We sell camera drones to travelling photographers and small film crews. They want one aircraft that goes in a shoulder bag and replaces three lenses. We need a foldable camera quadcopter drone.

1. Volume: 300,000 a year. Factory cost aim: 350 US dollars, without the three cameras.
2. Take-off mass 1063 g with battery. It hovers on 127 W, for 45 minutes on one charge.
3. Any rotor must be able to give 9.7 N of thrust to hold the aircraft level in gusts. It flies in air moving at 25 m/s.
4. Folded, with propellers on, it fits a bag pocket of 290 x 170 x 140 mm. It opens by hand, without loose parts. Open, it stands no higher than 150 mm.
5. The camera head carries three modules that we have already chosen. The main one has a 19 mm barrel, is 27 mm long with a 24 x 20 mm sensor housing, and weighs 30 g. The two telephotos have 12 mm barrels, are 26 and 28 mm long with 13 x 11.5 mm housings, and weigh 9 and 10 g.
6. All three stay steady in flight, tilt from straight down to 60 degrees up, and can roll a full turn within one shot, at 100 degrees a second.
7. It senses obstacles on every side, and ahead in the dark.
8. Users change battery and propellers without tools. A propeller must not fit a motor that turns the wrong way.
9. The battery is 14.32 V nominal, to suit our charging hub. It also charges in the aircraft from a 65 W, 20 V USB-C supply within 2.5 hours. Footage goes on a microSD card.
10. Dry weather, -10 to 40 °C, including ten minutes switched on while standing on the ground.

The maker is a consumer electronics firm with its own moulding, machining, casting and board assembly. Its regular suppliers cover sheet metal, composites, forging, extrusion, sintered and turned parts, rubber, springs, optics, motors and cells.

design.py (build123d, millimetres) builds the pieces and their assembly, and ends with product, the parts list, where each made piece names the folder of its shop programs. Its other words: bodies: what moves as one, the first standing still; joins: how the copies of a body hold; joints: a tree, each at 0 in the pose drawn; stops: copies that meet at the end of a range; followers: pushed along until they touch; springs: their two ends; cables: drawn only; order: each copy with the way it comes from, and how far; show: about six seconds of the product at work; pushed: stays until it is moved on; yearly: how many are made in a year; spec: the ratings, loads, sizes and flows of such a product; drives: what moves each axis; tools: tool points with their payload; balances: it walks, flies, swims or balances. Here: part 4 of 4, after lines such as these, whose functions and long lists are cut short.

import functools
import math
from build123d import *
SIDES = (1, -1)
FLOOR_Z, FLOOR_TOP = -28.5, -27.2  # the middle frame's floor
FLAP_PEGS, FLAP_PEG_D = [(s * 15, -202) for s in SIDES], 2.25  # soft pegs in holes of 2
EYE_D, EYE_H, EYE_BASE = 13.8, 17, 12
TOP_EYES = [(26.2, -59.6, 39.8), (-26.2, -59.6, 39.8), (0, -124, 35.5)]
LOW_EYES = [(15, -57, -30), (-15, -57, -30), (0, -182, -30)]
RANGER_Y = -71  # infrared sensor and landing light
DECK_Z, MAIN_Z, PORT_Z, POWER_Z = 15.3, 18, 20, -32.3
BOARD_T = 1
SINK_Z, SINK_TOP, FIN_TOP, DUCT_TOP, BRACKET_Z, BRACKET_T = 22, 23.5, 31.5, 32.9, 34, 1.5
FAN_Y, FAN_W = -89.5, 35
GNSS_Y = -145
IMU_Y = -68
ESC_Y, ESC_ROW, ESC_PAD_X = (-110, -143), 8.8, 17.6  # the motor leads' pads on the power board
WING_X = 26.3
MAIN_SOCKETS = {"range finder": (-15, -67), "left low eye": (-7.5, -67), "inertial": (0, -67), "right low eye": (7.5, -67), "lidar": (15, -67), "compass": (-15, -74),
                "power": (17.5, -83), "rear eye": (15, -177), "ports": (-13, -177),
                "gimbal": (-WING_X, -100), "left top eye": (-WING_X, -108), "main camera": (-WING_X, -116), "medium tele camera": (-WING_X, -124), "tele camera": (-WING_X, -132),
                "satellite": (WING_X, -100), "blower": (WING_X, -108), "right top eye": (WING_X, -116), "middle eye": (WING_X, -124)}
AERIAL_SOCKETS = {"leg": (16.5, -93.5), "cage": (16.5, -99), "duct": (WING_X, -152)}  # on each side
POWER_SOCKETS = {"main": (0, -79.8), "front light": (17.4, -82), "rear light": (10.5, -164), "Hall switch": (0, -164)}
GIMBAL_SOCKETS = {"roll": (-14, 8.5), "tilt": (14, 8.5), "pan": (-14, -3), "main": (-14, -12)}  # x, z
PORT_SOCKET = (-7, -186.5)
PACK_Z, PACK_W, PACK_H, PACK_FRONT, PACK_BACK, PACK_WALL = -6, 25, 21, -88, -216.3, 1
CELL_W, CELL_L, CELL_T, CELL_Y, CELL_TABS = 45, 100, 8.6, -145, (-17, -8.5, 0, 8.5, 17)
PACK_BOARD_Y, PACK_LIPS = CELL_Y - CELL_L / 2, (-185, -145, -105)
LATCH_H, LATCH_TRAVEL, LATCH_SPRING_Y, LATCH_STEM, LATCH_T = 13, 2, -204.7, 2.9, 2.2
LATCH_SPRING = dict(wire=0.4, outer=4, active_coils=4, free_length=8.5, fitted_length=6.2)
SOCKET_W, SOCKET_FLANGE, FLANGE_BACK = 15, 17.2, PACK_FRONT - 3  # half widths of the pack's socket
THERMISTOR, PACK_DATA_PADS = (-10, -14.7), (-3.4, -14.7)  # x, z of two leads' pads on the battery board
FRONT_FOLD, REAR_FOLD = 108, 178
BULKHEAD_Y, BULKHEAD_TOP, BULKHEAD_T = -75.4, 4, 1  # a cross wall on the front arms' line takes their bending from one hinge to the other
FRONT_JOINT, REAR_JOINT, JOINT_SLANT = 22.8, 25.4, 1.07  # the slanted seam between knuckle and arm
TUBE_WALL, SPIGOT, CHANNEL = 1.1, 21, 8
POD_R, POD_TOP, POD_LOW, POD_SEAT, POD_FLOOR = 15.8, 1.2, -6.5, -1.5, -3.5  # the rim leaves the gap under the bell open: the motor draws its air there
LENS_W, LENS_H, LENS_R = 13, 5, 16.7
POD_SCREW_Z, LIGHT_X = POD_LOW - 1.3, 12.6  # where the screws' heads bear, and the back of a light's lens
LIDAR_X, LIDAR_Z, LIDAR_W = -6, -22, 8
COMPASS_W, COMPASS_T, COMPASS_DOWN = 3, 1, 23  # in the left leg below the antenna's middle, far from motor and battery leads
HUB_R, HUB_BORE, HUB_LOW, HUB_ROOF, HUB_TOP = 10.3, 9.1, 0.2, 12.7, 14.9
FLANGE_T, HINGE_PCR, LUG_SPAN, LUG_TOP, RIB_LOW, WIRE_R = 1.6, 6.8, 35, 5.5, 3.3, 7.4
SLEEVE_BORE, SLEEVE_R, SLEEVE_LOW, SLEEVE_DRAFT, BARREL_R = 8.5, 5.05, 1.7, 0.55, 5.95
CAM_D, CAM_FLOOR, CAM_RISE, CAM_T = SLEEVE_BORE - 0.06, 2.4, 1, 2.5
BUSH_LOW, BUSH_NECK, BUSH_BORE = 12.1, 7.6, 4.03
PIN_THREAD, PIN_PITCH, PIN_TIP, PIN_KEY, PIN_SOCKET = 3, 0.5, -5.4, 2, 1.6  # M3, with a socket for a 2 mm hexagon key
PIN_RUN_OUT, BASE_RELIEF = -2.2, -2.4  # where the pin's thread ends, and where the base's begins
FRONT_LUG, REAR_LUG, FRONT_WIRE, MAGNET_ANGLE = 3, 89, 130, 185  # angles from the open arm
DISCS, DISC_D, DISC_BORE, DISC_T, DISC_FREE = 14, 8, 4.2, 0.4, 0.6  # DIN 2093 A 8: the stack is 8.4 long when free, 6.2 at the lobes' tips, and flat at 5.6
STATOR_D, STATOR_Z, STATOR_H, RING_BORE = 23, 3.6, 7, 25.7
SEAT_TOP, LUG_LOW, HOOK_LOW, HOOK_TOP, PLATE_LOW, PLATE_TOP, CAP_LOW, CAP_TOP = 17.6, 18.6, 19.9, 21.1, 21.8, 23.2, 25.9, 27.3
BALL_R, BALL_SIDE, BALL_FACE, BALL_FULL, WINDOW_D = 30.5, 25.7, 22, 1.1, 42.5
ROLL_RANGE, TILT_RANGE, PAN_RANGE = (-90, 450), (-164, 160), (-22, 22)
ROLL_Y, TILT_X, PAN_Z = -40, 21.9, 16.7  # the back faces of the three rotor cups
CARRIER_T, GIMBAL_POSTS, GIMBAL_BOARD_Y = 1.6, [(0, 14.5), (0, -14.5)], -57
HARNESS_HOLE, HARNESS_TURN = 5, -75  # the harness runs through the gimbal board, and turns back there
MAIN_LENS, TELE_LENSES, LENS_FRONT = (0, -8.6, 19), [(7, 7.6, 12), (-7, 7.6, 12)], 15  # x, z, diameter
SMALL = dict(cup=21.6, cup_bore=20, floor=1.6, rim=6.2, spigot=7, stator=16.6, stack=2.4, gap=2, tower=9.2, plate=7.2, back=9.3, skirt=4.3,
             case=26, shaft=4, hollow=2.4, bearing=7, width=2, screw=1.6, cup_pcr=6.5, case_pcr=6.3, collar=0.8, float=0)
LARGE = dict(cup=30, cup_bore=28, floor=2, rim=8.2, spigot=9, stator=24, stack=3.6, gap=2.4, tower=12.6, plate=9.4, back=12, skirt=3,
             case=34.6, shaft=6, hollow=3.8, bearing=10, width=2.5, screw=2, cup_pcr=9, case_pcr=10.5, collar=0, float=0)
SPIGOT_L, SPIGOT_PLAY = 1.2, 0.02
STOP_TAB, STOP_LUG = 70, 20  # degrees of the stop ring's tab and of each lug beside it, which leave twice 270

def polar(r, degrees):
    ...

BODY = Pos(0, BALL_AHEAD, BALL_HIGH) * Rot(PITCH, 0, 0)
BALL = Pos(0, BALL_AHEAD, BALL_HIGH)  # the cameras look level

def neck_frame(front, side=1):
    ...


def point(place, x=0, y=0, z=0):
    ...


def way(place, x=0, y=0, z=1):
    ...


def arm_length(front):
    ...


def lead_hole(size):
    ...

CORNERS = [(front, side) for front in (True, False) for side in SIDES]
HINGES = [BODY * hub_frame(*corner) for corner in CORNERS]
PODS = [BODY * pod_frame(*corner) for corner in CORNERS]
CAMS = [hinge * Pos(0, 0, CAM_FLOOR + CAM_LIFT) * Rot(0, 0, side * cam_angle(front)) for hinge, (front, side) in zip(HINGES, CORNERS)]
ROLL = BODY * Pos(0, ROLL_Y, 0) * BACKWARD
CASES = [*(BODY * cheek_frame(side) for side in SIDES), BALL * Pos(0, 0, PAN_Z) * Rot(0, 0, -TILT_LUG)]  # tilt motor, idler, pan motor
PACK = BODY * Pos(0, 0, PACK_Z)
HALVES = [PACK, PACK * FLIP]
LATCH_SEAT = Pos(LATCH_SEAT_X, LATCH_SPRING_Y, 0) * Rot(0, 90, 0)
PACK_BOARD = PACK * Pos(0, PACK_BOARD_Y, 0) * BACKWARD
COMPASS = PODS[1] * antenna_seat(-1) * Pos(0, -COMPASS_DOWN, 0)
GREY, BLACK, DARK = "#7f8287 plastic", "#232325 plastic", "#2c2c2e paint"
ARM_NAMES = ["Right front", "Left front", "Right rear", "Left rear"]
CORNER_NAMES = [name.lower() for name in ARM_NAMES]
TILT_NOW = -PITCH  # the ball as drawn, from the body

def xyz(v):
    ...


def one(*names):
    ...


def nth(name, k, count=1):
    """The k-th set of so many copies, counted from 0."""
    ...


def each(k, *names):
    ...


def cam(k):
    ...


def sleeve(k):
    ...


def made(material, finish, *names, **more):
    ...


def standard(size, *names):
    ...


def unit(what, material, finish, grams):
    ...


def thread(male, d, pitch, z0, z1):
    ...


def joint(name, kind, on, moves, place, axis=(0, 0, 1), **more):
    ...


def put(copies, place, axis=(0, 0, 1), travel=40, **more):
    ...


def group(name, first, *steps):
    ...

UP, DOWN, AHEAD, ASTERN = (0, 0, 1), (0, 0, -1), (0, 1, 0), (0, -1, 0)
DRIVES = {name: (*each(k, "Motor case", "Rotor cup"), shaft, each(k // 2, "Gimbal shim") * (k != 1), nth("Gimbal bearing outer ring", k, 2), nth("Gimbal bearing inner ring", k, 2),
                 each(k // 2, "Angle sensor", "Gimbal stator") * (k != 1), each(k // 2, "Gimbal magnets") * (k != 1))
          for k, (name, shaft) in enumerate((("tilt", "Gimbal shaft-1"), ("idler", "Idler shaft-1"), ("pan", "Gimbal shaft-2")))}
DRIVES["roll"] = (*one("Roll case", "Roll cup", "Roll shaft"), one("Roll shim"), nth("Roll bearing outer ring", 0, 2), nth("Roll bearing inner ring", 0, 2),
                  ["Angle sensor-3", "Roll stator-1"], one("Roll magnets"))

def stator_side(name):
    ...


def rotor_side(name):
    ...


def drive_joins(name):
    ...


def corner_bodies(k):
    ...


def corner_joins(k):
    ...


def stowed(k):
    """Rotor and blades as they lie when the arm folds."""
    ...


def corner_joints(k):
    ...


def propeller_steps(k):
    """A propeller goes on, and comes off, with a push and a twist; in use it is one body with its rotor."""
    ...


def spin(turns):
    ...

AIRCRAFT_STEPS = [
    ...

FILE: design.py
    group("yoke", "Yoke-1", put("Stop ring-1", ROLL), put("@roll drive", ROLL), put(nth("Yoke screw", 0, 2), ROLL, DOWN), put("Yoke lid-1", BODY, DOWN),
          put("@ball", BODY, AHEAD, 80), *(step for k in range(2) for step in (put(each(k, "Pilot ring"), CASES[k]), put(nth("Cheek screw", k, 3), CASES[k]), put(each(k, "Yoke cover"), CASES[k])))),
    group("carrier", "Gimbal carrier-1", put(nth("Damper", 0, 4), ROLL, DOWN)),
    group("nose", "Nose cap-1", put("@yoke", BODY, AHEAD, 80), put("@carrier", ROLL), put(nth("Carrier screw", 0, 3), ROLL), put("Gimbal board-1", ROLL),
          put(nth("Gimbal board screw", 0, 2), ROLL)),
    put("@nose", BODY, AHEAD, 80), put(nth("Nose screw", 1, 2), BODY, AHEAD, 80),  # with the roof still off, the sockets on the main board's wings lie open
    group("roof", "Upper shell-1", put("Tail grille-1", BODY)),
    put("@roof", BODY, UP, 70), put(nth("Shell screw", 0, 4), BODY, DOWN, 60), put(nth("Nose screw", 0, 2), BODY, AHEAD, 80), put("Port flap-1", BODY),
]
BATTERY_STEPS = [
    group("battery board", "Battery board-1", put(one("Button switch", "Switch plunger"), PACK_BOARD)),
    *(put(copy, PACK) for copy in ("Cell pad-2", *nth("Cell", 0, 4), "Cell pad-1", "Cell guard-1", "Battery socket-1", *nth("Light guide", 0, 2), "@battery board", "Battery button-1")),
    *(step for k in range(2) for step in (group(f"latch {k + 1}", *each(k, "Battery latch"), put(each(k, "Latch spring"), HALVES[k], (-1, 0, 0))), put(f"@latch {k + 1}", PACK))),
    put("Battery shell-1", PACK),
]

# ---- Wiring
# Rails: the four cells give 14.32 V through the battery board's 50 A fuse and cut-off and the blade connector to the power board:
#   9 A in hover, and 30 A at most, to which the flight controller holds the four rotors by the pack's shunt.
#   The pack's button wakes its monitor, whose 3.3 V standby rail feeds the Hall switch: opening the right rear arm then closes the cut-off.
#   Power board: 14.32 V to four sensorless three-phase drivers, each with a shunt by which it holds 15 A peak and stops a blocked rotor
#   (three leads of 0.5 mm2 in three colours to each rotor motor); 3.3 V 0.3 A for their controllers, which drive the red and green lamps of their arms.
#   Main board: 14.32 V 2 A by the power flex, with four throttle lines and the pack's data; 0.9 V for the processors; 5 V 0.2 A for the blower;
#   3.3 V 1.1 A for flight controller, radio, storage, card, compass, inertial and satellite modules;
#   a second 3.3 V, 1.4 A, for cameras, fisheyes, lidar and range finder. Each of these has a flex of its own, and each antenna a coax.
#   Port board: asks the USB supply for 20 V, and charges the cells with 17.2 V 3.4 A by the power contacts of its flex: 95 Wh in two hours.
#   Gimbal board: 14.32 V 1 A and a serial line from the main board; three three-phase drivers (1 A each); 3.3 V for the three angle sensors.
# Every lead ends in a keyed plug, but for the rotors' phases and the pack's straps, which are soldered. The plugs are not drawn
# A flex with its supply, return and signals, a light's or a gimbal motor's three wires and a camera's harness are each drawn as one cable
# The tape round the harnesses, and the silicone that beds a lead in a hole through metal, are not drawn
LEAD, LIGHT_LEAD, COAX, FLEX, MICRO = 1.1, 0.6, 0.7, 0.2, 0.5
BOARD_TOP, SOCKET_TOP, PAD_Z = MAIN_Z + BOARD_T, MAIN_Z + BOARD_T + 0.6, POWER_Z - BOARD_T
RING_R, SOCKET_Y = (BARREL_R + HUB_BORE) / 2, GIMBAL_BOARD_Y - BOARD_T - 0.6
COPPER = "#b5732a plastic"


def run(body, place, *points, side=1):
    """Stations of a cable on a body; on the left, y is mirrored in a limb's frame."""
    return [(body, point(place, x, side * y, z)) for x, y, z in points]


def inboard(*points, side=1):
    return run("frame", BODY, *((side * x, y, z) for x, y, z in points))


def ring(r, *rows):
    return [(*polar(r, turn), z) for turn, z in rows]


def headings(stations):
    places = [place for _, place in stations]
    return [(ahead - behind).normalized() for behind, ahead in zip(places[:1] + places, places[1:] + places[-1:])]


def strand(trunk, r, turn):
    """The stations of one lead in a bundle, r from its middle."""
    stations, across = [], Vector(0.3, 0.2, 1)
    for (body, place), ahead in zip(trunk, headings(trunk)):
        across = (across - ahead * across.dot(ahead)).normalized()
        u, v = polar(r, turn)
        stations.append((body, place + across * u + ahead.cross(across) * v))
    return stations


def cable(d, finish, *runs):
    stations = [station for stations in runs for station in stations]
    return {"d": d, "finish": finish, "through": [[body, xyz(place), xyz(ahead)] for (body, place), ahead in zip(stations, headings(stations))]}


def flex(*points, side=1):
    return cable(FLEX, COPPER, inboard(*points, side=side))


def main_socket(name):
    return *MAIN_SOCKETS[name], SOCKET_TOP


def aerial_socket(name):
    return *AERIAL_SOCKETS[name], BOARD_TOP + 1.3


def gimbal_socket(name):
    x, z = GIMBAL_SOCKETS[name]
    return x, SOCKET_Y, z


def to_wing(name, x):
    """Over the heat sink's front lug, so far from the middle, and down to a socket on a wing of the main board."""
    wing, y, z = main_socket(name)
    x = math.copysign(x, wing)
    return [(x, -84, SINK_TOP + 1.2), (x, -94, SINK_TOP + 1.1), (x, y + 2.5, z + 2.2), ((x + wing) / 2, y + 0.6, z + 0.8), (wing, y, z)]


def arm_loom(k):
    """From the frame through the hinge's ring room, the knuckle's channel and the tube into the pod."""
    (front, side), body = CORNERS[k], f"{CORNER_NAMES[k]} arm"
    neck, seam, length = BODY * neck_frame(front, side), FRONT_JOINT if front else REAR_JOINT, arm_length(front)
    if front:
        hinge = inboard((29.5, -68.5, 15), (33.4, -66.3, 14.4), (35.6, -65.5, 10.8), side=side)
        hinge += run(body, HINGES[k], *ring(RING_R, (FRONT_WIRE + 3, 15), (FRONT_WIRE - 15, 11.7), (88, 9.6), (55, 8.6)), (7.4, 2.6, 8.2), side=side)
    else:
        hinge = inboard((26.7, -189.7, -23.6), (27.3, -188.4, -19), side=side)
        hinge += run("frame", HINGES[k], *ring(WIRE_R, (REAR_LUG, -4), (REAR_LUG, 0), (REAR_LUG, 3.2), (80, 6), (62, 7.1)), side=side)
        hinge += run(body, HINGES[k], *ring(RING_R, (40, 6.9)), (7.4, 2.5, 6.8), side=side)
    tube = run(body, neck, (12, -0.6, 0), (20, -1.8, 0), (seam + 6, -1.9, 0), (seam + SPIGOT, -1.9, 0), side=side)
    return hinge + tube + run(body, PODS[k], (seam + SPIGOT + 15 - length, 0, 0), (-40, 0, 0), (-24, 0, -0.4), side=side)


def corner_cables(k):
    (front, side), body, loom = CORNERS[k], f"{CORNER_NAMES[k]} arm", arm_loom(k)
    pod = functools.partial(run, body, PODS[k], side=side)
    bow = [(20.8, -80.5, -13), (20, BULKHEAD_Y, -6.2), (21.5, -68, -6.6), (23.6, -63.5, -1), (24, -68.5, 5.5), (26, -70.8, 12.4)]  # over the bulkhead; a front arm draws 8 of its slack as it folds
    rise = [(22.6, -90, -32.4), (22, -85, -31), (21.7, -82.3, -26.5), *bow] if front else [(22.3, -170, -31.3), (22, -182, -30.4), (22.6, -187.6, -29.6), (24.4, -189.9, -27.6)]
    trunk, ahead = inboard(*rise, side=side) + loom, 1 if front else -1
    cables = []
    for n, colour in enumerate(("black", "grey", "white")):
        y, across = ESC_Y[k // 2] + ahead * ESC_ROW * (1 - n), 1.3 * (n - 1)
        pad = inboard((ESC_PAD_X, y, PAD_Z - LEAD / 2), (20.9 + n * 0.3, y + ahead * 2.5, PAD_Z - 0.7), (21.7 + n * 0.7, y + ahead * 8, PAD_Z + 0.6 + n * 0.7), side=side)
        cables.append(cable(LEAD, f"{colour} rubber", pad, strand(trunk, 0.64, 120 * n), pod((-15.5, across, -0.8), (-11.5, across, -0.3), (-9.6, across, STATOR_Z - 1.5))))
    plug = [(20.6, -82, PAD_Z - 0.7), (21.7, -82, PAD_Z + 1.5)] if front else [(11.5, -167.6, PAD_Z - 0.8), (16, -169.6, PAD_Z - 0.5), (21.3, -172, PAD_Z + 1.4)]
    plug = inboard((*POWER_SOCKETS["front light" if front else "rear light"], PAD_Z - 0.8), *plug, side=side)
    under = [(-18, 1.6, -2.2), (-13.5, 1.6, -5.5), (-7, 2, -8), (5, 1, -9), (LIGHT_X - 0.8, 0, POD_LOW - LENS_H / 2)]
    cables.append(cable(LIGHT_LEAD, "red rubber", plug, strand(trunk, 1.08, 60)[2 if front else 1:], pod(*under)))
    if front:  # what comes from the main board hangs in a loop, 15 deep, beside the bow
        loop = inboard((22.2, -75.6, 18.6), (22.7, -75, 12), (23.2, -75, 1), (23.8, -72.5, -2.5), (24.3, -70, 1), (24.8, -70.4, 7.5), (26.4, -70.6, 12.6), side=side) + loom
        down = [(-13.2, -1.4, -6.5), (-8.5, -1, -16), (-6.5, 1.6, -28), (-6.3, 2.4, -37)]
        socket = inboard(aerial_socket("leg"), (19.6, -88.5, BOARD_TOP + 1.4), (21.2, -80, BOARD_TOP + 1.3), side=side)
        cables.append(cable(COAX, "grey rubber", socket, strand(loop, 1.1, 180), pod((-18, -1.6, -2.2), *down)))
        x, y, z = main_socket("lidar" if k == 0 else "compass")
        socket = inboard((x, y, z), (side * 19.8, y - 3 * (k == 0), z + 0.4))
        end = pod((-8, 2, -16), (LIDAR_X, 5.5, LIDAR_Z + 1)) if k == 0 else pod((-8, 1, -16), (-6.3, 3.6, -30)) + run(body, COMPASS, (0, 40, 1), (0, 8, 0.8), (0, COMPASS_W / 2, 0.5))
        cables.append(cable(FLEX, COPPER, socket, strand(loop, 1, 300), pod((-18, 0, -2.4), (-13.2, 0, -6.5)), end))
    if k == 2:
        hall = run("frame", HINGES[k], *ring(6.1, (REAR_LUG, -4), (REAR_LUG, 0.8)), *ring(5.7, (100, 2.3), (125, 3.1), (150, 3.15), (172, 3.1)), (*polar(6.6, MAGNET_ANGLE), 2.4))
        socket = inboard((*POWER_SOCKETS["Hall switch"], PAD_Z - 0.8), (1, -167.8, PAD_Z - 0.8), (7, -173, PAD_Z - 0.3), (14, -178, PAD_Z + 2))
        cables.append(cable(FLEX, COPPER, socket, strand(trunk, 1, 180)[1:6], hall))
    return cables


def yoke_loom(side, angle):
    """From a half turn that leaves the roll axis at that angle, along the axis and by the yoke's channel to a cheek.

    It twists over 35, and is laid straight at the middle of the roll's range: at either end a strand needs 0.5 more, which the half turn gives.
    """
    turn = [(*polar(r, angle), y) for r, y in ((7, 0), (6, -2.5), (3.5, -3.5), (1, -2.5), (0, 0))]
    bow = [(side * x, y, z) for x, y, z in ((0.9, ROLL_Y, 0), (1.2, -37, 0), (3.6, -34.9, 0), *((*polar(34.9, a), 0) for a in (-72, -56, -42)),
                                            (31, -19.8, 0), (33.6, -17, 0), (33.6, -12, 0), (33.25, -8.6, 0))]
    return inboard(*((side * 0.9 + x, HARNESS_TURN + y, z) for x, z, y in turn)) + run("yoke", BODY, *bow)


def into_ball(side, angle):
    """Over the cheek and through the hollow tilt shaft."""
    bend = run("yoke", BODY, (side * 33.3, -3.4, 0), (side * 32.6, -1, 0), (side * 30.4, 0, 0))
    return yoke_loom(side, angle) + bend + run("ball", BALL, (side * (TILT_X - SPIGOT_L), 0, 0))

def into_drive(body, case, size, sensor):
    """Through the lead hole in a motor case, to the stator's coils or round to the angle sensor."""
    r, plate = -lead_hole(size)[0], size["plate"]
    end = ring(size["cup_bore"] / 2 - 1.2, (160, plate - 0.3), (120, plate - 0.3), (74, plate - 0.3)) if sensor else [(-r, 0, size["gap"] + size["stack"] + 1.7)]
    return run(body, case, (-r, 0.4 * sensor, size["back"] + 1), (-r, 0.4 * sensor, plate + 0.5 - 0.4 * sensor), *end)


def gimbal_cables():
    cables = []
    for sensor, (d, finish) in enumerate(((MICRO, "black rubber"), (0.3, "grey rubber"))):
        turn, aside = 180 * sensor, 0.6 * sensor
        roll = inboard(gimbal_socket("roll"), (-16.6, SOCKET_Y - 0.3, 8 + aside), (-17.9, GIMBAL_BOARD_Y - 0.6, 7 + aside), (-16.8, GIMBAL_BOARD_Y + 1, 5.5 + aside), (-12.6, GIMBAL_BOARD_Y + 1.3, 1.6 + aside))
        cables.append(cable(d, finish, roll, into_drive("frame", ROLL * Pos(0, 0, 1), LARGE, sensor)[:1], into_drive("frame", ROLL, LARGE, sensor)[1:]))
        tilt = run("yoke", BODY, (33.2, -4.6, -0.6), (33.3, -2, -3.6), (33.3, -0.6, -6.3))
        cables.append(cable(d, finish, inboard(gimbal_socket("tilt"), (12.5, -63, 7 + aside)), strand(yoke_loom(1, 30), 0.4, turn), tilt, into_drive("yoke", CASES[0], SMALL, sensor)))
        pan = run("ball", BALL, (18, 0, 1), (15.8, 0.6, 8), (14.6, 0.8, 16.5), (15.3, 0.6, 19.7), (16.2, 0.3, 21.9), (15.7, 0, 23.9), (13.2, -0.5, 25.7), (9.2, -0.5, 27.3))
        cables.append(cable(d, finish, inboard(gimbal_socket("pan"), (-11.5, -63, -4 - aside), (-4, -69, -6.3 - aside)), strand(into_ball(1, 255), 0.4, turn + 90), pan,
                            into_drive("ball", CASES[2], SMALL, sensor)))
    for k, (name, end) in enumerate({"main camera": (-12, -8, -8), "tele camera": (-13.5, -9, 7.6), "medium tele camera": (7, -11, 7.6)}.items()):
        x = 22.6 + 0.6 * k
        socket = inboard(*to_wing(name, x)[::-1], (-x, -75, 22), (-x + 0.6, -70.5, 14), (-16, -68.5, 6 - k), (-10, -70.5, 2.8 - 0.4 * k))
        tail = [(-17.5, -1 - k, 0), (-16, -11, 4), (-10, -16, 7.6), (3, -15.5, 7.6)][:4 if k == 2 else 1]
        cables.append(cable(MICRO, "black rubber", socket, strand(into_ball(-1, 165), 0.35, 120 * k), run("ball", BALL, tail[0]), run("cameras", BALL, *tail[1:], end)))
    return cables


def body_cables():
    (_, middle_y, middle_z), (_, rear_y, _) = TOP_EYES[2], LOW_EYES[2]
    cables = [
        flex((*POWER_SOCKETS["main"], PAD_Z - 0.8), (1, -77.3, PAD_Z - 0.8), (2, -76.7, -31.5), (4, -77.5, -26), (15, -77, -3), (21.6, -75.5, 13), (21.8, -78, 19.8), main_socket("power")),
        flex(gimbal_socket("main"), (-16.5, -61.5, -10.5), (-20.5, -66, 2), (-21.8, -68, 14), (-23.5, -74, 22.5), *to_wing("gimbal", 24.4)),
        flex((0, IMU_Y, FLOOR_TOP + 8), (6, -66.5, -14), (11, -65.5, -2), (8, -63, 11), (2, -62.2, 16.5), (0.5, -63, 19.9), main_socket("inertial")),
        flex((-4, RANGER_Y - 3.5, -32), (-4.5, -76.3, -31.2), (-5, -77.3, -27), (-14, -76, -3), (-21.6, -73, 13), (-21.6, -69, 19.9), main_socket("range finder")),
        flex((0, middle_y, middle_z), (1.4, middle_y + 1, 34), (5, middle_y + 3, 33.45), (19.5, -117, 33.4), (22.3, -118, 30), (23, -122.5, 21.4), main_socket("middle eye")),
        flex((11, GNSS_Y + 8, 36.2), (15, -133, 35), (21, -127, 33.4), (22.8, -113, 28), (22.8, -102, 21.4), main_socket("satellite")),
        flex((EYE_BASE / 2, rear_y, -32), (14, -186, -31.5), (22.3, -192, -29.6), (26.3, -193, -25.5), (27, -193.5, 0), (26.5, -191, 17), (22, -183, 20.3), main_socket("rear eye")),
        flex((*PORT_SOCKET, PORT_Z - 0.8), (-8.5, -183.5, 19.3), (-11, -181, 19.7), main_socket("ports")),
        cable(LIGHT_LEAD, "red rubber", inboard((FAN_W / 2, -98, 25), (21.8, -99.5, 24.8), (24.6, -102.5, 22), (WING_X, -105, 20.2), main_socket("blower"))),
    ]
    for side, name, (x, y, z), (low_x, low_y, low_z) in zip(SIDES, ("right", "left"), TOP_EYES, LOW_EYES):
        cables += [flex((x, y, z), (x - side * 0.5, y - 0.5, 33), (side * 24, -66, 27.5), *to_wing(f"{name} top eye", 22.1)),
                   flex((low_x, low_y, low_z), *((side * u, v, w) for u, v, w in ((15.5, -57.5, -25.5), (17, -61, -20), (18.6, -63, -5), (15, -62.3, 12), (10, -62.2, 16.5), (8.5, -63, 19.9))),
                        main_socket(f"{name} low eye")),
                   cable(COAX, "grey rubber", inboard((26.9, -107, 10.3), (29.2, -106, 11.8), (31.2, -105, 16), (30.8, -104.2, 19.9), (27, -104, 21), (21, -103, 20.8), aerial_socket("cage"), side=side)),
                   cable(COAX, "grey rubber", inboard((17.5, -140, DUCT_TOP + 0.8), (21.5, -143, 33.3), (24.2, -147, 28), aerial_socket("duct"), side=side))]
    return cables


def battery_cables():
    """Flat tabs from the cells to the board; two copper straps, 10 wide, and the data flex from the board along the cells to the socket; the thermistor's lead from between the middle cells."""
    edge, back, ahead = CELL_W / 2, PACK_BOARD_Y - BOARD_T, CELL_Y + CELL_L / 2
    starts = ((-1, 0.1, -1.5 * CELL_T), (-1, -1.7, -CELL_T), (1, -1.7, 0), (1, -1.7, CELL_T), (1, 0.1, 1.3 * CELL_T))
    tabs = [[(side * (edge + out), PACK_BOARD_Y + 5, z), (side * (edge + 0.2), PACK_BOARD_Y + 1.2, z), (side * (edge + 0.1), back + 0.5, z + 1.8), (side * (edge - 0.1), back + 0.5, 16),
             (side * (edge - 1.4), back + 0.5, 18.2), (x + side * 2, back + 0.4, 18.4), (x, back - 0.15, 17.6), (x, back - 0.1, 16)] for x, (side, out, z) in zip(CELL_TABS, starts)]
    straps = [[(side * x, y, z) for x, y, z in ((17, back - 0.1, -14.7), (20.6, back - 0.2, -11.6), (edge - 0.3, back, -10.3), (edge - 0.2, back + 2, -CELL_T),
                                                (edge - 0.3, ahead - 2, -CELL_T), (21.4, ahead + 1.2, -6.5), (18.5, ahead + 1.8, -4), (SOCKET_W, ahead + 1.8, -3))] for side in SIDES]
    data = [(PACK_DATA_PADS[0], back - 0.1, PACK_DATA_PADS[1]), (2, back - 1.3, -12), (12, back - 1.4, -8.5), (19.4, back - 1.3, -6.6), (21.2, back - 0.3, -6), (edge + 0.1, back, -5.5), (edge + 0.25, back + 3, -CELL_T / 2),
            (edge + 0.25, ahead - 6, -CELL_T / 2), (edge + 0.25, ahead - 0.5, -CELL_T / 2), (21.4, ahead + 1.4, -1.5), (18.5, ahead + 1.8, 0.4), (SOCKET_W, ahead + 1.8, 1)]
    x, z = THERMISTOR
    heat = [(x, back - 0.1, z), (-20.4, back - 0.3, -2.5), (0.3 - edge, back - 0.1, -0.6), (-edge, back + 2, 0), (0.6 - edge, back + 8, 0), (1.2 - edge, CELL_Y, 0)]
    return [*(cable(FLEX, "nickel", run("battery", PACK, *points)) for points in tabs + straps), *(cable(FLEX, COPPER, run("battery", PACK, *points)) for points in (data, heat))]


product = {
    "name": "Folding camera quadcopter",
    "yearly": 300000,
    "balances": True,
    "pieces": {
        **made("PC-ABS", GREY, "Upper shell", "Lower shell", "Nose cap", "Right leg", "Left leg", "Pod cap", "Battery latch", "Battery button"),
        **made("TPU", GREY, "Port flap"),
        **made("PC-ABS V0", GREY, "Battery shell"),
        **made("PA6-GF30", GREY, "Middle frame", *(f"{name} {kind}" for name in ARM_NAMES for kind in ("knuckle", "arm"))),
        **made("PA6-GF30", BLACK, "Battery cage", "Anticlockwise seat", "Clockwise seat", "Anticlockwise hub", "Clockwise hub", "Propeller cap"),
        **made("PA6-GF30", "#4a4b4e plastic", "Anticlockwise blade", "Clockwise blade"),
        **made("PC-ABS", BLACK, "Tail grille", "Air duct"),
        **made("PC", "#303032 plastic", "Ball front", "Ball rear", "Yoke cover", "Yoke lid"),
        **made("PC", "smoked clear", "Light lens", "Sensor cover"),
        **made("PC", "clear", "Light guide"),
        **made("acetal (POM)", BLACK, "Stop ring"),
        **made("silicone", "black rubber", "Damper"),
        **made("rubber NBR", "black rubber", "Foot pad"),
        **made("aluminium A380", "aluminium", "Upper bracket", "Lower bracket", "Gimbal carrier", "Camera chassis"),
        **made("aluminium A380", DARK, "Yoke"),
        **made("aluminium A380", "aluminium", "Heat sink", "Motor bell"),
        **made("aluminium A380", DARK, "Motor case", "Roll case", "Motor base"),
        **made("free-cutting steel 11SMnPb30", "blackened steel", "Flux ring"),
        **made("free-cutting steel 11SMnPb30", "black zinc steel", "Rotor cup", "Roll cup"),  # their walls close the magnets' flux
        **made("stainless steel 303", "stainless steel", "Gimbal shaft", "Idler shaft", "Roll shaft"),
        **made("stainless steel 420", "stainless steel", "Motor shaft", "Front cam", "Rear cam", "Front sleeve", "Right rear sleeve", "Left rear sleeve", "Hinge bush"),
        **made("stainless steel 420", "stainless steel", "Hinge base", threads=thread(False, PIN_THREAD, PIN_PITCH, PIN_TIP, BASE_RELIEF)),
        **made("bolt steel 23MnB4", "#7f8287 paint", "Hinge pin", threads=thread(True, PIN_THREAD, PIN_PITCH, PIN_TIP, PIN_RUN_OUT)),
        **made("spring steel", "steel", "Propeller spring", "Latch spring"),
        **made("nickel silver", "nickel", "Shield can"),
        **made("FR4", "green plastic", "Main board", "Power board", "Port board", "Gimbal board", "Battery board", "Light board"),
        **standard("TAPPING 1.7x5", "Belly screw", "Nose screw", "Port screw", "Power screw", "Upper bracket screw", "Lower bracket screw", "Pod screw", "Gimbal board screw"),
        **standard("TAPPING 1.7x6", "Shell screw", "Hinge screw", "Arm screw", "Ball screw"),
        **standard("TAPPING 1.7x12", "Deck screw"),
        # Every metric screw, and each hinge pin, has a nylon locking patch on its thread, which is not drawn
        **standard("ISO7045 M1.6x3", "Seat screw", "Cheek screw", "Chassis screw"),
        **standard("ISO7045 M2x4", "Carrier screw", "Yoke screw"),
        **standard("ISO7045 M2x5", "Motor screw"),
        **standard("BEARING 684", "Motor bearing outer ring", "Motor bearing inner ring"),
        **standard("DIN6799 3.2", "Shaft clip"),
        **standard(f"RIVET 2x{CAP_TOP - PLATE_LOW:g}", "Blade rivet"),
        **standard("MAGNET 2x2", "Arm magnet"),
        "Hinge spring": unit(f"stack of {DISCS} disc springs DIN 2093 A, 150 N as fitted", "spring steel", "blackened steel", 1.6),
        "Pilot ring": unit("ground locating sleeve 7 x 5.6 x 2.2", "stainless steel 304", "stainless steel", 0.24),
        "Motor shim": unit("shim ring 4 x 5.6 x 0.3", "stainless steel 304", "stainless steel", 0.03),
        "Gimbal shim": unit("shim ring 4 x 5 x 0.4", "stainless steel 304", "stainless steel", 0.02),
        "Roll shim": unit("shim ring 6 x 7 x 0.4", "stainless steel 304", "stainless steel", 0.03),
        "Gimbal bearing outer ring": unit("ball bearing MR74 4 x 7 x 2", "bearing steel 100Cr6", "steel", 0.17),
        "Gimbal bearing inner ring": unit("ball bearing MR74 4 x 7 x 2", "bearing steel 100Cr6", "steel", 0.08),
        "Roll bearing outer ring": unit("ball bearing MR106 6 x 10 x 2.5", "bearing steel 100Cr6", "steel", 0.38),
        "Roll bearing inner ring": unit("ball bearing MR106 6 x 10 x 2.5", "bearing steel 100Cr6", "steel", 0.2),
        "Motor stator": unit("frameless brushless outrunner motor 2307, 12N14P, 700 rpm/V, 17 V 15 A peak", "electrical steel M270-35A", "copper", 16),
        "Motor magnets": unit("frameless brushless outrunner motor 2307, 12N14P, 700 rpm/V, 17 V 15 A peak", "NdFeB", "nickel", 5.5),
        "Gimbal stator": unit("frameless gimbal motor 1702, 12N14P, 12 V 0.8 A", "electrical steel M270-35A", "copper", 2.6),
        "Gimbal magnets": unit("frameless gimbal motor 1702, 12N14P, 12 V 0.8 A", "NdFeB", "nickel", 2),
        "Roll stator": unit("frameless gimbal motor 2404, 12N14P, 12 V 1 A", "electrical steel M270-35A", "copper", 7.5),
        "Roll magnets": unit("frameless gimbal motor 2404, 12N14P, 12 V 1 A", "NdFeB", "nickel", 4.6),
        "Angle sensor": unit("pair of linear Hall sensors on flex, 3.3 V", "polyimide", BLACK, 0.05),
        "Hall switch": unit("Hall switch SOT-23 on flex, 3.3 V", "epoxy", BLACK, 0.02),
        "Main camera": unit("camera module 4/3 inch, 100 MP, 28 mm f/2, with inertial sensor", "glass", BLACK, 30),
        "Medium tele camera": unit("camera module 1/1.3 inch, 48 MP, 70 mm f/2.8", "glass", BLACK, 9),
        "Tele camera": unit("camera module 1/1.5 inch, 50 MP, 168 mm f/2.8", "glass", BLACK, 10),
        "Window": unit(f"coated optical window {WINDOW_D} x 1", "glass", "clear", 3.5),
        "Fisheye camera": unit("fisheye camera module, 180 degrees", "PC", "black plastic", 2.6),
        "Fisheye lens": unit("fisheye camera module, 180 degrees", "glass", "black glass", 0.4),
        "Lidar": unit("solid-state lidar module, 25 m, 60 x 60 degrees", "PC", "black plastic", 1.5),
        "Range finder": unit("infrared range finder with landing light, 8 m", "PC", BLACK, 1.6),
        "Satellite module": unit("GNSS receiver with ceramic patch antenna, 3.3 V", "ceramic", "#c9b48a plastic", 8),
        "Inertial module": unit("inertial measuring unit with barometer, 3.3 V", "aluminium 6061-T6", "aluminium", 3),
        "Compass": unit("three-axis magnetometer on flex, 3.3 V", "epoxy", BLACK, 0.05),
        "Cell guard": unit("self-adhesive insulating plate 36 x 30 x 0.8", "PC", BLACK, 1),
        "Cell pad": unit("self-adhesive foam, 4 thick before it is squeezed", "foam", "black foam", 1),
        "Damping pad": unit("self-adhesive damping foam 14 x 12 x 2", "foam", "black foam", 0.1),
        "Processor": unit("vision and flight processor with stacked memory, BGA 15 x 15, 0.9 V 2.5 W", "epoxy", BLACK, 0.9),
        "Thermal pad": unit("pad of thermal putty, 6 W/mK, which spreads to the gap", "silicone", "#8fa7c4 rubber", 0.3),
        "Charger": unit("four-cell buck charger, QFN 5 x 5, 20 V to 17.2 V 3.5 A", "epoxy", BLACK, 0.07),
        "Charger thermal pad": unit("pad of thermal putty, 6 W/mK, which spreads to the gap", "silicone", "#8fa7c4 rubber", 0.15),
        "Antenna": unit("flexible dipole antenna 2.4 and 5.8 GHz with coax", "polyimide", COPPER, 0.3),
        "Blower": unit("blower fan 35 x 35 x 8, 5 V 1 W", "PBT-GF30", BLACK, 8),
        "USB socket": unit("USB Type-C receptacle, 20 V 5 A", "stainless steel 304", "stainless steel", 0.6),
        "Card socket": unit("microSD card socket", "stainless steel 304", "stainless steel", 0.4),
        "Blade connector": unit("keyed battery blade connector, 10 ways, 60 A, plug", "PBT-GF30", BLACK, 8),
        "Battery socket": unit("keyed battery blade connector, 10 ways, 60 A, socket", "PBT-GF30", BLACK, 4),
        "Cell": unit("lithium-ion pouch cell 100 x 45 x 8.6, 3.58 V 6654 mAh, with thermistor", "lithium-ion", "aluminium", 72),
        "Button switch": unit("tactile switch 4.5 x 4.5, 12 V 50 mA", "PA6", "stainless steel", 0.1),
        "Switch plunger": unit("tactile switch 4.5 x 4.5, 12 V 50 mA", "PA6", BLACK, 0.01),
    },
    "bodies": {
        "frame": one("Middle frame"),
        **{name: copies for k in range(4) for name, copies in corner_bodies(k).items()},
        "yoke": [*one("Yoke", "Yoke lid"), *nth("Yoke screw", 0, 2), *nth("Yoke cover", 0, 2), *nth("Pilot ring", 0, 2), *nth("Cheek screw", 0, 6), *rotor_side("roll"), *stator_side("tilt"), *stator_side("idler")],
        "stop ring": one("Stop ring"),
        "ball": [*one("Ball front", "Ball rear", "Window"), *nth("Ball screw", 0, 3), *rotor_side("tilt"), *rotor_side("idler"), *stator_side("pan")],
        "cameras": [*one("Camera chassis", "Main camera", "Medium tele camera", "Tele camera"), *nth("Chassis screw", 0, 2), *rotor_side("pan")],
        "battery": [*nth("Battery shell", 0, 2), *nth("Cell", 0, 4), *nth("Cell pad", 0, 2), *nth("Latch spring", 0, 2), *nth("Light guide", 0, 2),
                    *one("Cell guard", "Battery board", "Battery socket", "Button switch")],
        "port flap": one("Port flap"),
        "right latch": ["Battery latch-1"],
        "left latch": ["Battery latch-2"],
        "button": one("Battery button", "Switch plunger"),
    },
    "joins": [
        *(join for k in range(4) for join in corner_joins(k)),
        *(join for name in DRIVES for join in drive_joins(name)),
        *([f"{a}-1", f"{b}-1", "glue"] for a, b in (
            ("Tail grille", "Upper shell"), ("Sensor cover", "Lower shell"), ("Blower", "Heat sink"), ("Air duct", "Heat sink"), ("Range finder", "Lower bracket"),
            ("Satellite module", "Upper bracket"), ("Damping pad", "Middle frame"), ("Inertial module", "Damping pad"), ("Lidar", "Right leg"), ("Compass", "Left leg"),
            ("Arm magnet", "Right rear knuckle"), ("Yoke lid", "Yoke"), ("Window", "Ball front"), ("Main camera", "Camera chassis"),
            ("Medium tele camera", "Camera chassis"), ("Tele camera", "Camera chassis"))),
        *([f"{a}-1", f"{b}-1", "solder"] for a, b in (("Shield can", "Main board"), ("USB socket", "Port board"), ("Card socket", "Port board"),
                                                      ("Charger", "Port board"), ("Blade connector", "Power board"), ("Button switch", "Battery board"))),
        *([f"Fisheye camera-{k + 1}", f"{seat}-1", "glue"] for k, seat in enumerate(["Upper bracket"] * 3 + ["Lower bracket"] * 2 + ["Middle frame"])),
        *([f"Antenna-{k + 1}", f"{seat}-1", "glue"] for k, seat in enumerate(("Right leg", "Left leg", "Battery cage", "Battery cage", "Air duct", "Air duct"))),
        *([f"Foot pad-{k + 1}", f"{seat}-1", "glue"] for k, seat in enumerate(("Right leg", "Left leg", "Lower shell", "Lower shell"))),
        *([copy, "Main board-1", "solder"] for copy in nth("Processor", 0, 2)),
        *([copy, "Heat sink-1", "glue"] for copy in (*nth("Thermal pad", 0, 2), "Charger thermal pad-1")),
        *([copy, "Yoke-1", "glue"] for copy in nth("Yoke cover", 0, 2)),  # by tape, which peels off to reach the cheeks' screws
        *([copy, "Yoke-1", "press"] for copy in nth("Pilot ring", 0, 2)),
        *([copy, "Ball front-1", "glue"] for copy in ("Rotor cup-1", "Rotor cup-2", "Motor case-3")),
        *([copy, plate, "snap"] for copy in nth("Damper", 0, 4) for plate in one("Nose cap", "Gimbal carrier")),
        *([f"Cell-{k}", f"Cell-{k + 1}", "glue"] for k in (1, 2, 3)),
        *([copy, "Battery shell-2", "glue"] for copy in ("Cell pad-2", *nth("Light guide", 0, 2))),
        ["Cell-1", "Cell pad-2", "glue"],
        ["Cell pad-1", "Cell-4", "glue"],
        *([copy, "Cell-2", "glue"] for copy in one("Battery board", "Cell guard")),  # by insulating tape across all four cells
        ["Battery shell-1", "Battery shell-2", "weld"],
        ["Hall switch-1", "Hinge base-3", "glue"],
    ],
    "joints": [
        joint("roll", "hinge", "frame", "yoke", ROLL, range=list(ROLL_RANGE)),
        joint("tilt", "hinge", "yoke", "ball", BALL, (1, 0, 0), range=[end - TILT_NOW for end in TILT_RANGE]),
        joint("pan", "hinge", "ball", "cameras", BALL * Pos(0, 0, PAN_Z), range=list(PAN_RANGE)),
        joint("stop ring", "hinge", "frame", "stop ring", ROLL, range=[0, 360 - STOP_TAB - STOP_LUG]),  # at either end its tab stops the roll
        *(hinge for k in range(4) for hinge in corner_joints(k)),
        joint("battery", "slide", "frame", "battery", PACK * Pos(0, CELL_Y, 0), ASTERN, range=[0, 125], comes_out=True, lifted=True,
              after={"right latch": LATCH_TRAVEL, "left latch": LATCH_TRAVEL}, holds_by=one("Battery latch", "Middle frame")),
        *(joint(f"{name} latch", "slide", "battery", f"{name} latch", half * Pos(PACK_W, LATCH_SPRING_Y, 0), (-1, 0, 0), range=[0, LATCH_TRAVEL])
          for name, half in zip(("right", "left"), HALVES)),
        # The flap pulls off its two pegs; the tether on which it then hangs is left out
        joint("port flap", "slide", "frame", "port flap", BODY * Pos(0, FLAP_PEGS[0][1], DECK_Z), range=[0, 15], comes_out=True, holds_by=one("Port flap", "Battery cage")),
        joint("button", "slide", "battery", "button", PACK * Pos(0, PACK_BACK, 0), AHEAD, range=[0, 0.3], holds_by=one("Switch plunger", "Button switch")),
    ],
    "drives": [
        {"joint": "roll", "by": one("Roll stator", "Roll magnets"), "rated": 0.03, "peak": 0.07, "speed": 100},
        {"joint": "tilt", "by": each(0, "Gimbal stator", "Gimbal magnets"), "rated": 0.01, "peak": 0.025, "speed": 100},
        {"joint": "pan", "by": each(1, "Gimbal stator", "Gimbal magnets"), "rated": 0.01, "peak": 0.025, "speed": 100},
        *({"joint": f"{name} rotor", "by": each(k, "Motor stator", "Motor magnets"), "rated": 0.08, "peak": 0.2, "speed": 7500 * 6} for k, name in enumerate(CORNER_NAMES)),
    ],
    "tools": [{"on": "Camera chassis-1", "at": xyz(point(BALL, 0, LENS_FRONT, 0)), "payload_kg": 0}],  # it is rated for no load but its own cameras
    "stops": [
        *({"joint": f"{name} fold", "at": at, "between": [sleeve(k), *each(k, "Hinge base")]}
          for k, name in enumerate(CORNER_NAMES) for at in (0, FRONT_FOLD if CORNERS[k][0] else REAR_FOLD)),
        *({"joint": "tilt", "at": end - TILT_NOW, "between": one("Ball rear", "Motor case")} for end in TILT_RANGE),
        *({"joint": "pan", "at": end, "between": one("Camera chassis", "Ball rear")} for end in PAN_RANGE),
    ],
    "followers": [
        *({"joint": f"{name} cam", "between": [cam(k), *each(k, "Hinge base")], "toward": -1} for k, name in enumerate(CORNER_NAMES)),
        {"joint": "stop ring", "between": one("Stop ring", "Yoke"), "pushed": True},
    ],
    "springs": [
        *({"copy": f"Hinge spring-{k + 1}", "from": [f"{name} cam", xyz(point(CAMS[k], z=CAM_T))], "to": [f"{name} arm", xyz(point(HINGES[k], z=BUSH_LOW))]}
          for k, name in enumerate(CORNER_NAMES)),
        *({"copy": f"Latch spring-{k + 1}", "from": ["battery", xyz(point(half * LATCH_SEAT))], "to": [f"{name} latch", xyz(point(half * LATCH_SEAT, z=LATCH_SPRING["fitted_length"]))]}
          for k, (name, half) in enumerate(zip(("right", "left"), HALVES))),
    ],
    "cables": [*(lead for k in range(4) for lead in corner_cables(k)), *gimbal_cables(), *body_cables(), *battery_cables()],
    "order": [
        group("aircraft", "Middle frame-1", *AIRCRAFT_STEPS),
        group("battery", "Battery shell-2", *BATTERY_STEPS),
        {"put": ["@battery"]},
        # The battery slides in from the tail; here the aircraft slides over it, so that the latches can give way
        put("@aircraft", PACK, AHEAD, 140, aside={f"Battery latch-{k + 1}": xyz(way(half, -1, 0, 0) * LATCH_TRAVEL) for k, half in enumerate(HALVES)}),
        *(step for k in range(4) for step in propeller_steps(k)),
    ],
    "show": [
        {"move": {**spin(2), "tilt": -90}, "seconds": 0.9, "steady": True, "light": True},
        {"move": {**spin(4), "tilt": 70, "pan": 15}, "seconds": 0.9, "steady": True},
        {"move": {**spin(7), "tilt": 0, "pan": -15, "roll": 400}, "seconds": 1.3, "steady": True},
        {"move": {**spin(10), "pan": 0, "roll": 0}, "seconds": 1.3, "steady": True},
        {"move": {name: angle + spin(10).get(name, 0) for k in range(4) for name, angle in stowed(k).items()}, "seconds": 0.5},
        {"move": {f"{name} fold": REAR_FOLD for name in CORNER_NAMES[2:]}, "seconds": 0.9},
        {"move": {f"{name} fold": FRONT_FOLD for name in CORNER_NAMES[:2]}, "seconds": 0.7},
    ],
    "spec": {"grams": 1063, "size": [None, None, 135.2], "volts": 14.32, "watts": 127, "run_hours": 0.75,
             "loads": [{"on": copy, "newtons": 9.7, "way": [0, 0, 1]} for copy in ("Motor base-1", "Motor base-3")]},  # a rotor's thrust at 7500 rpm; it hovers near 4000
}
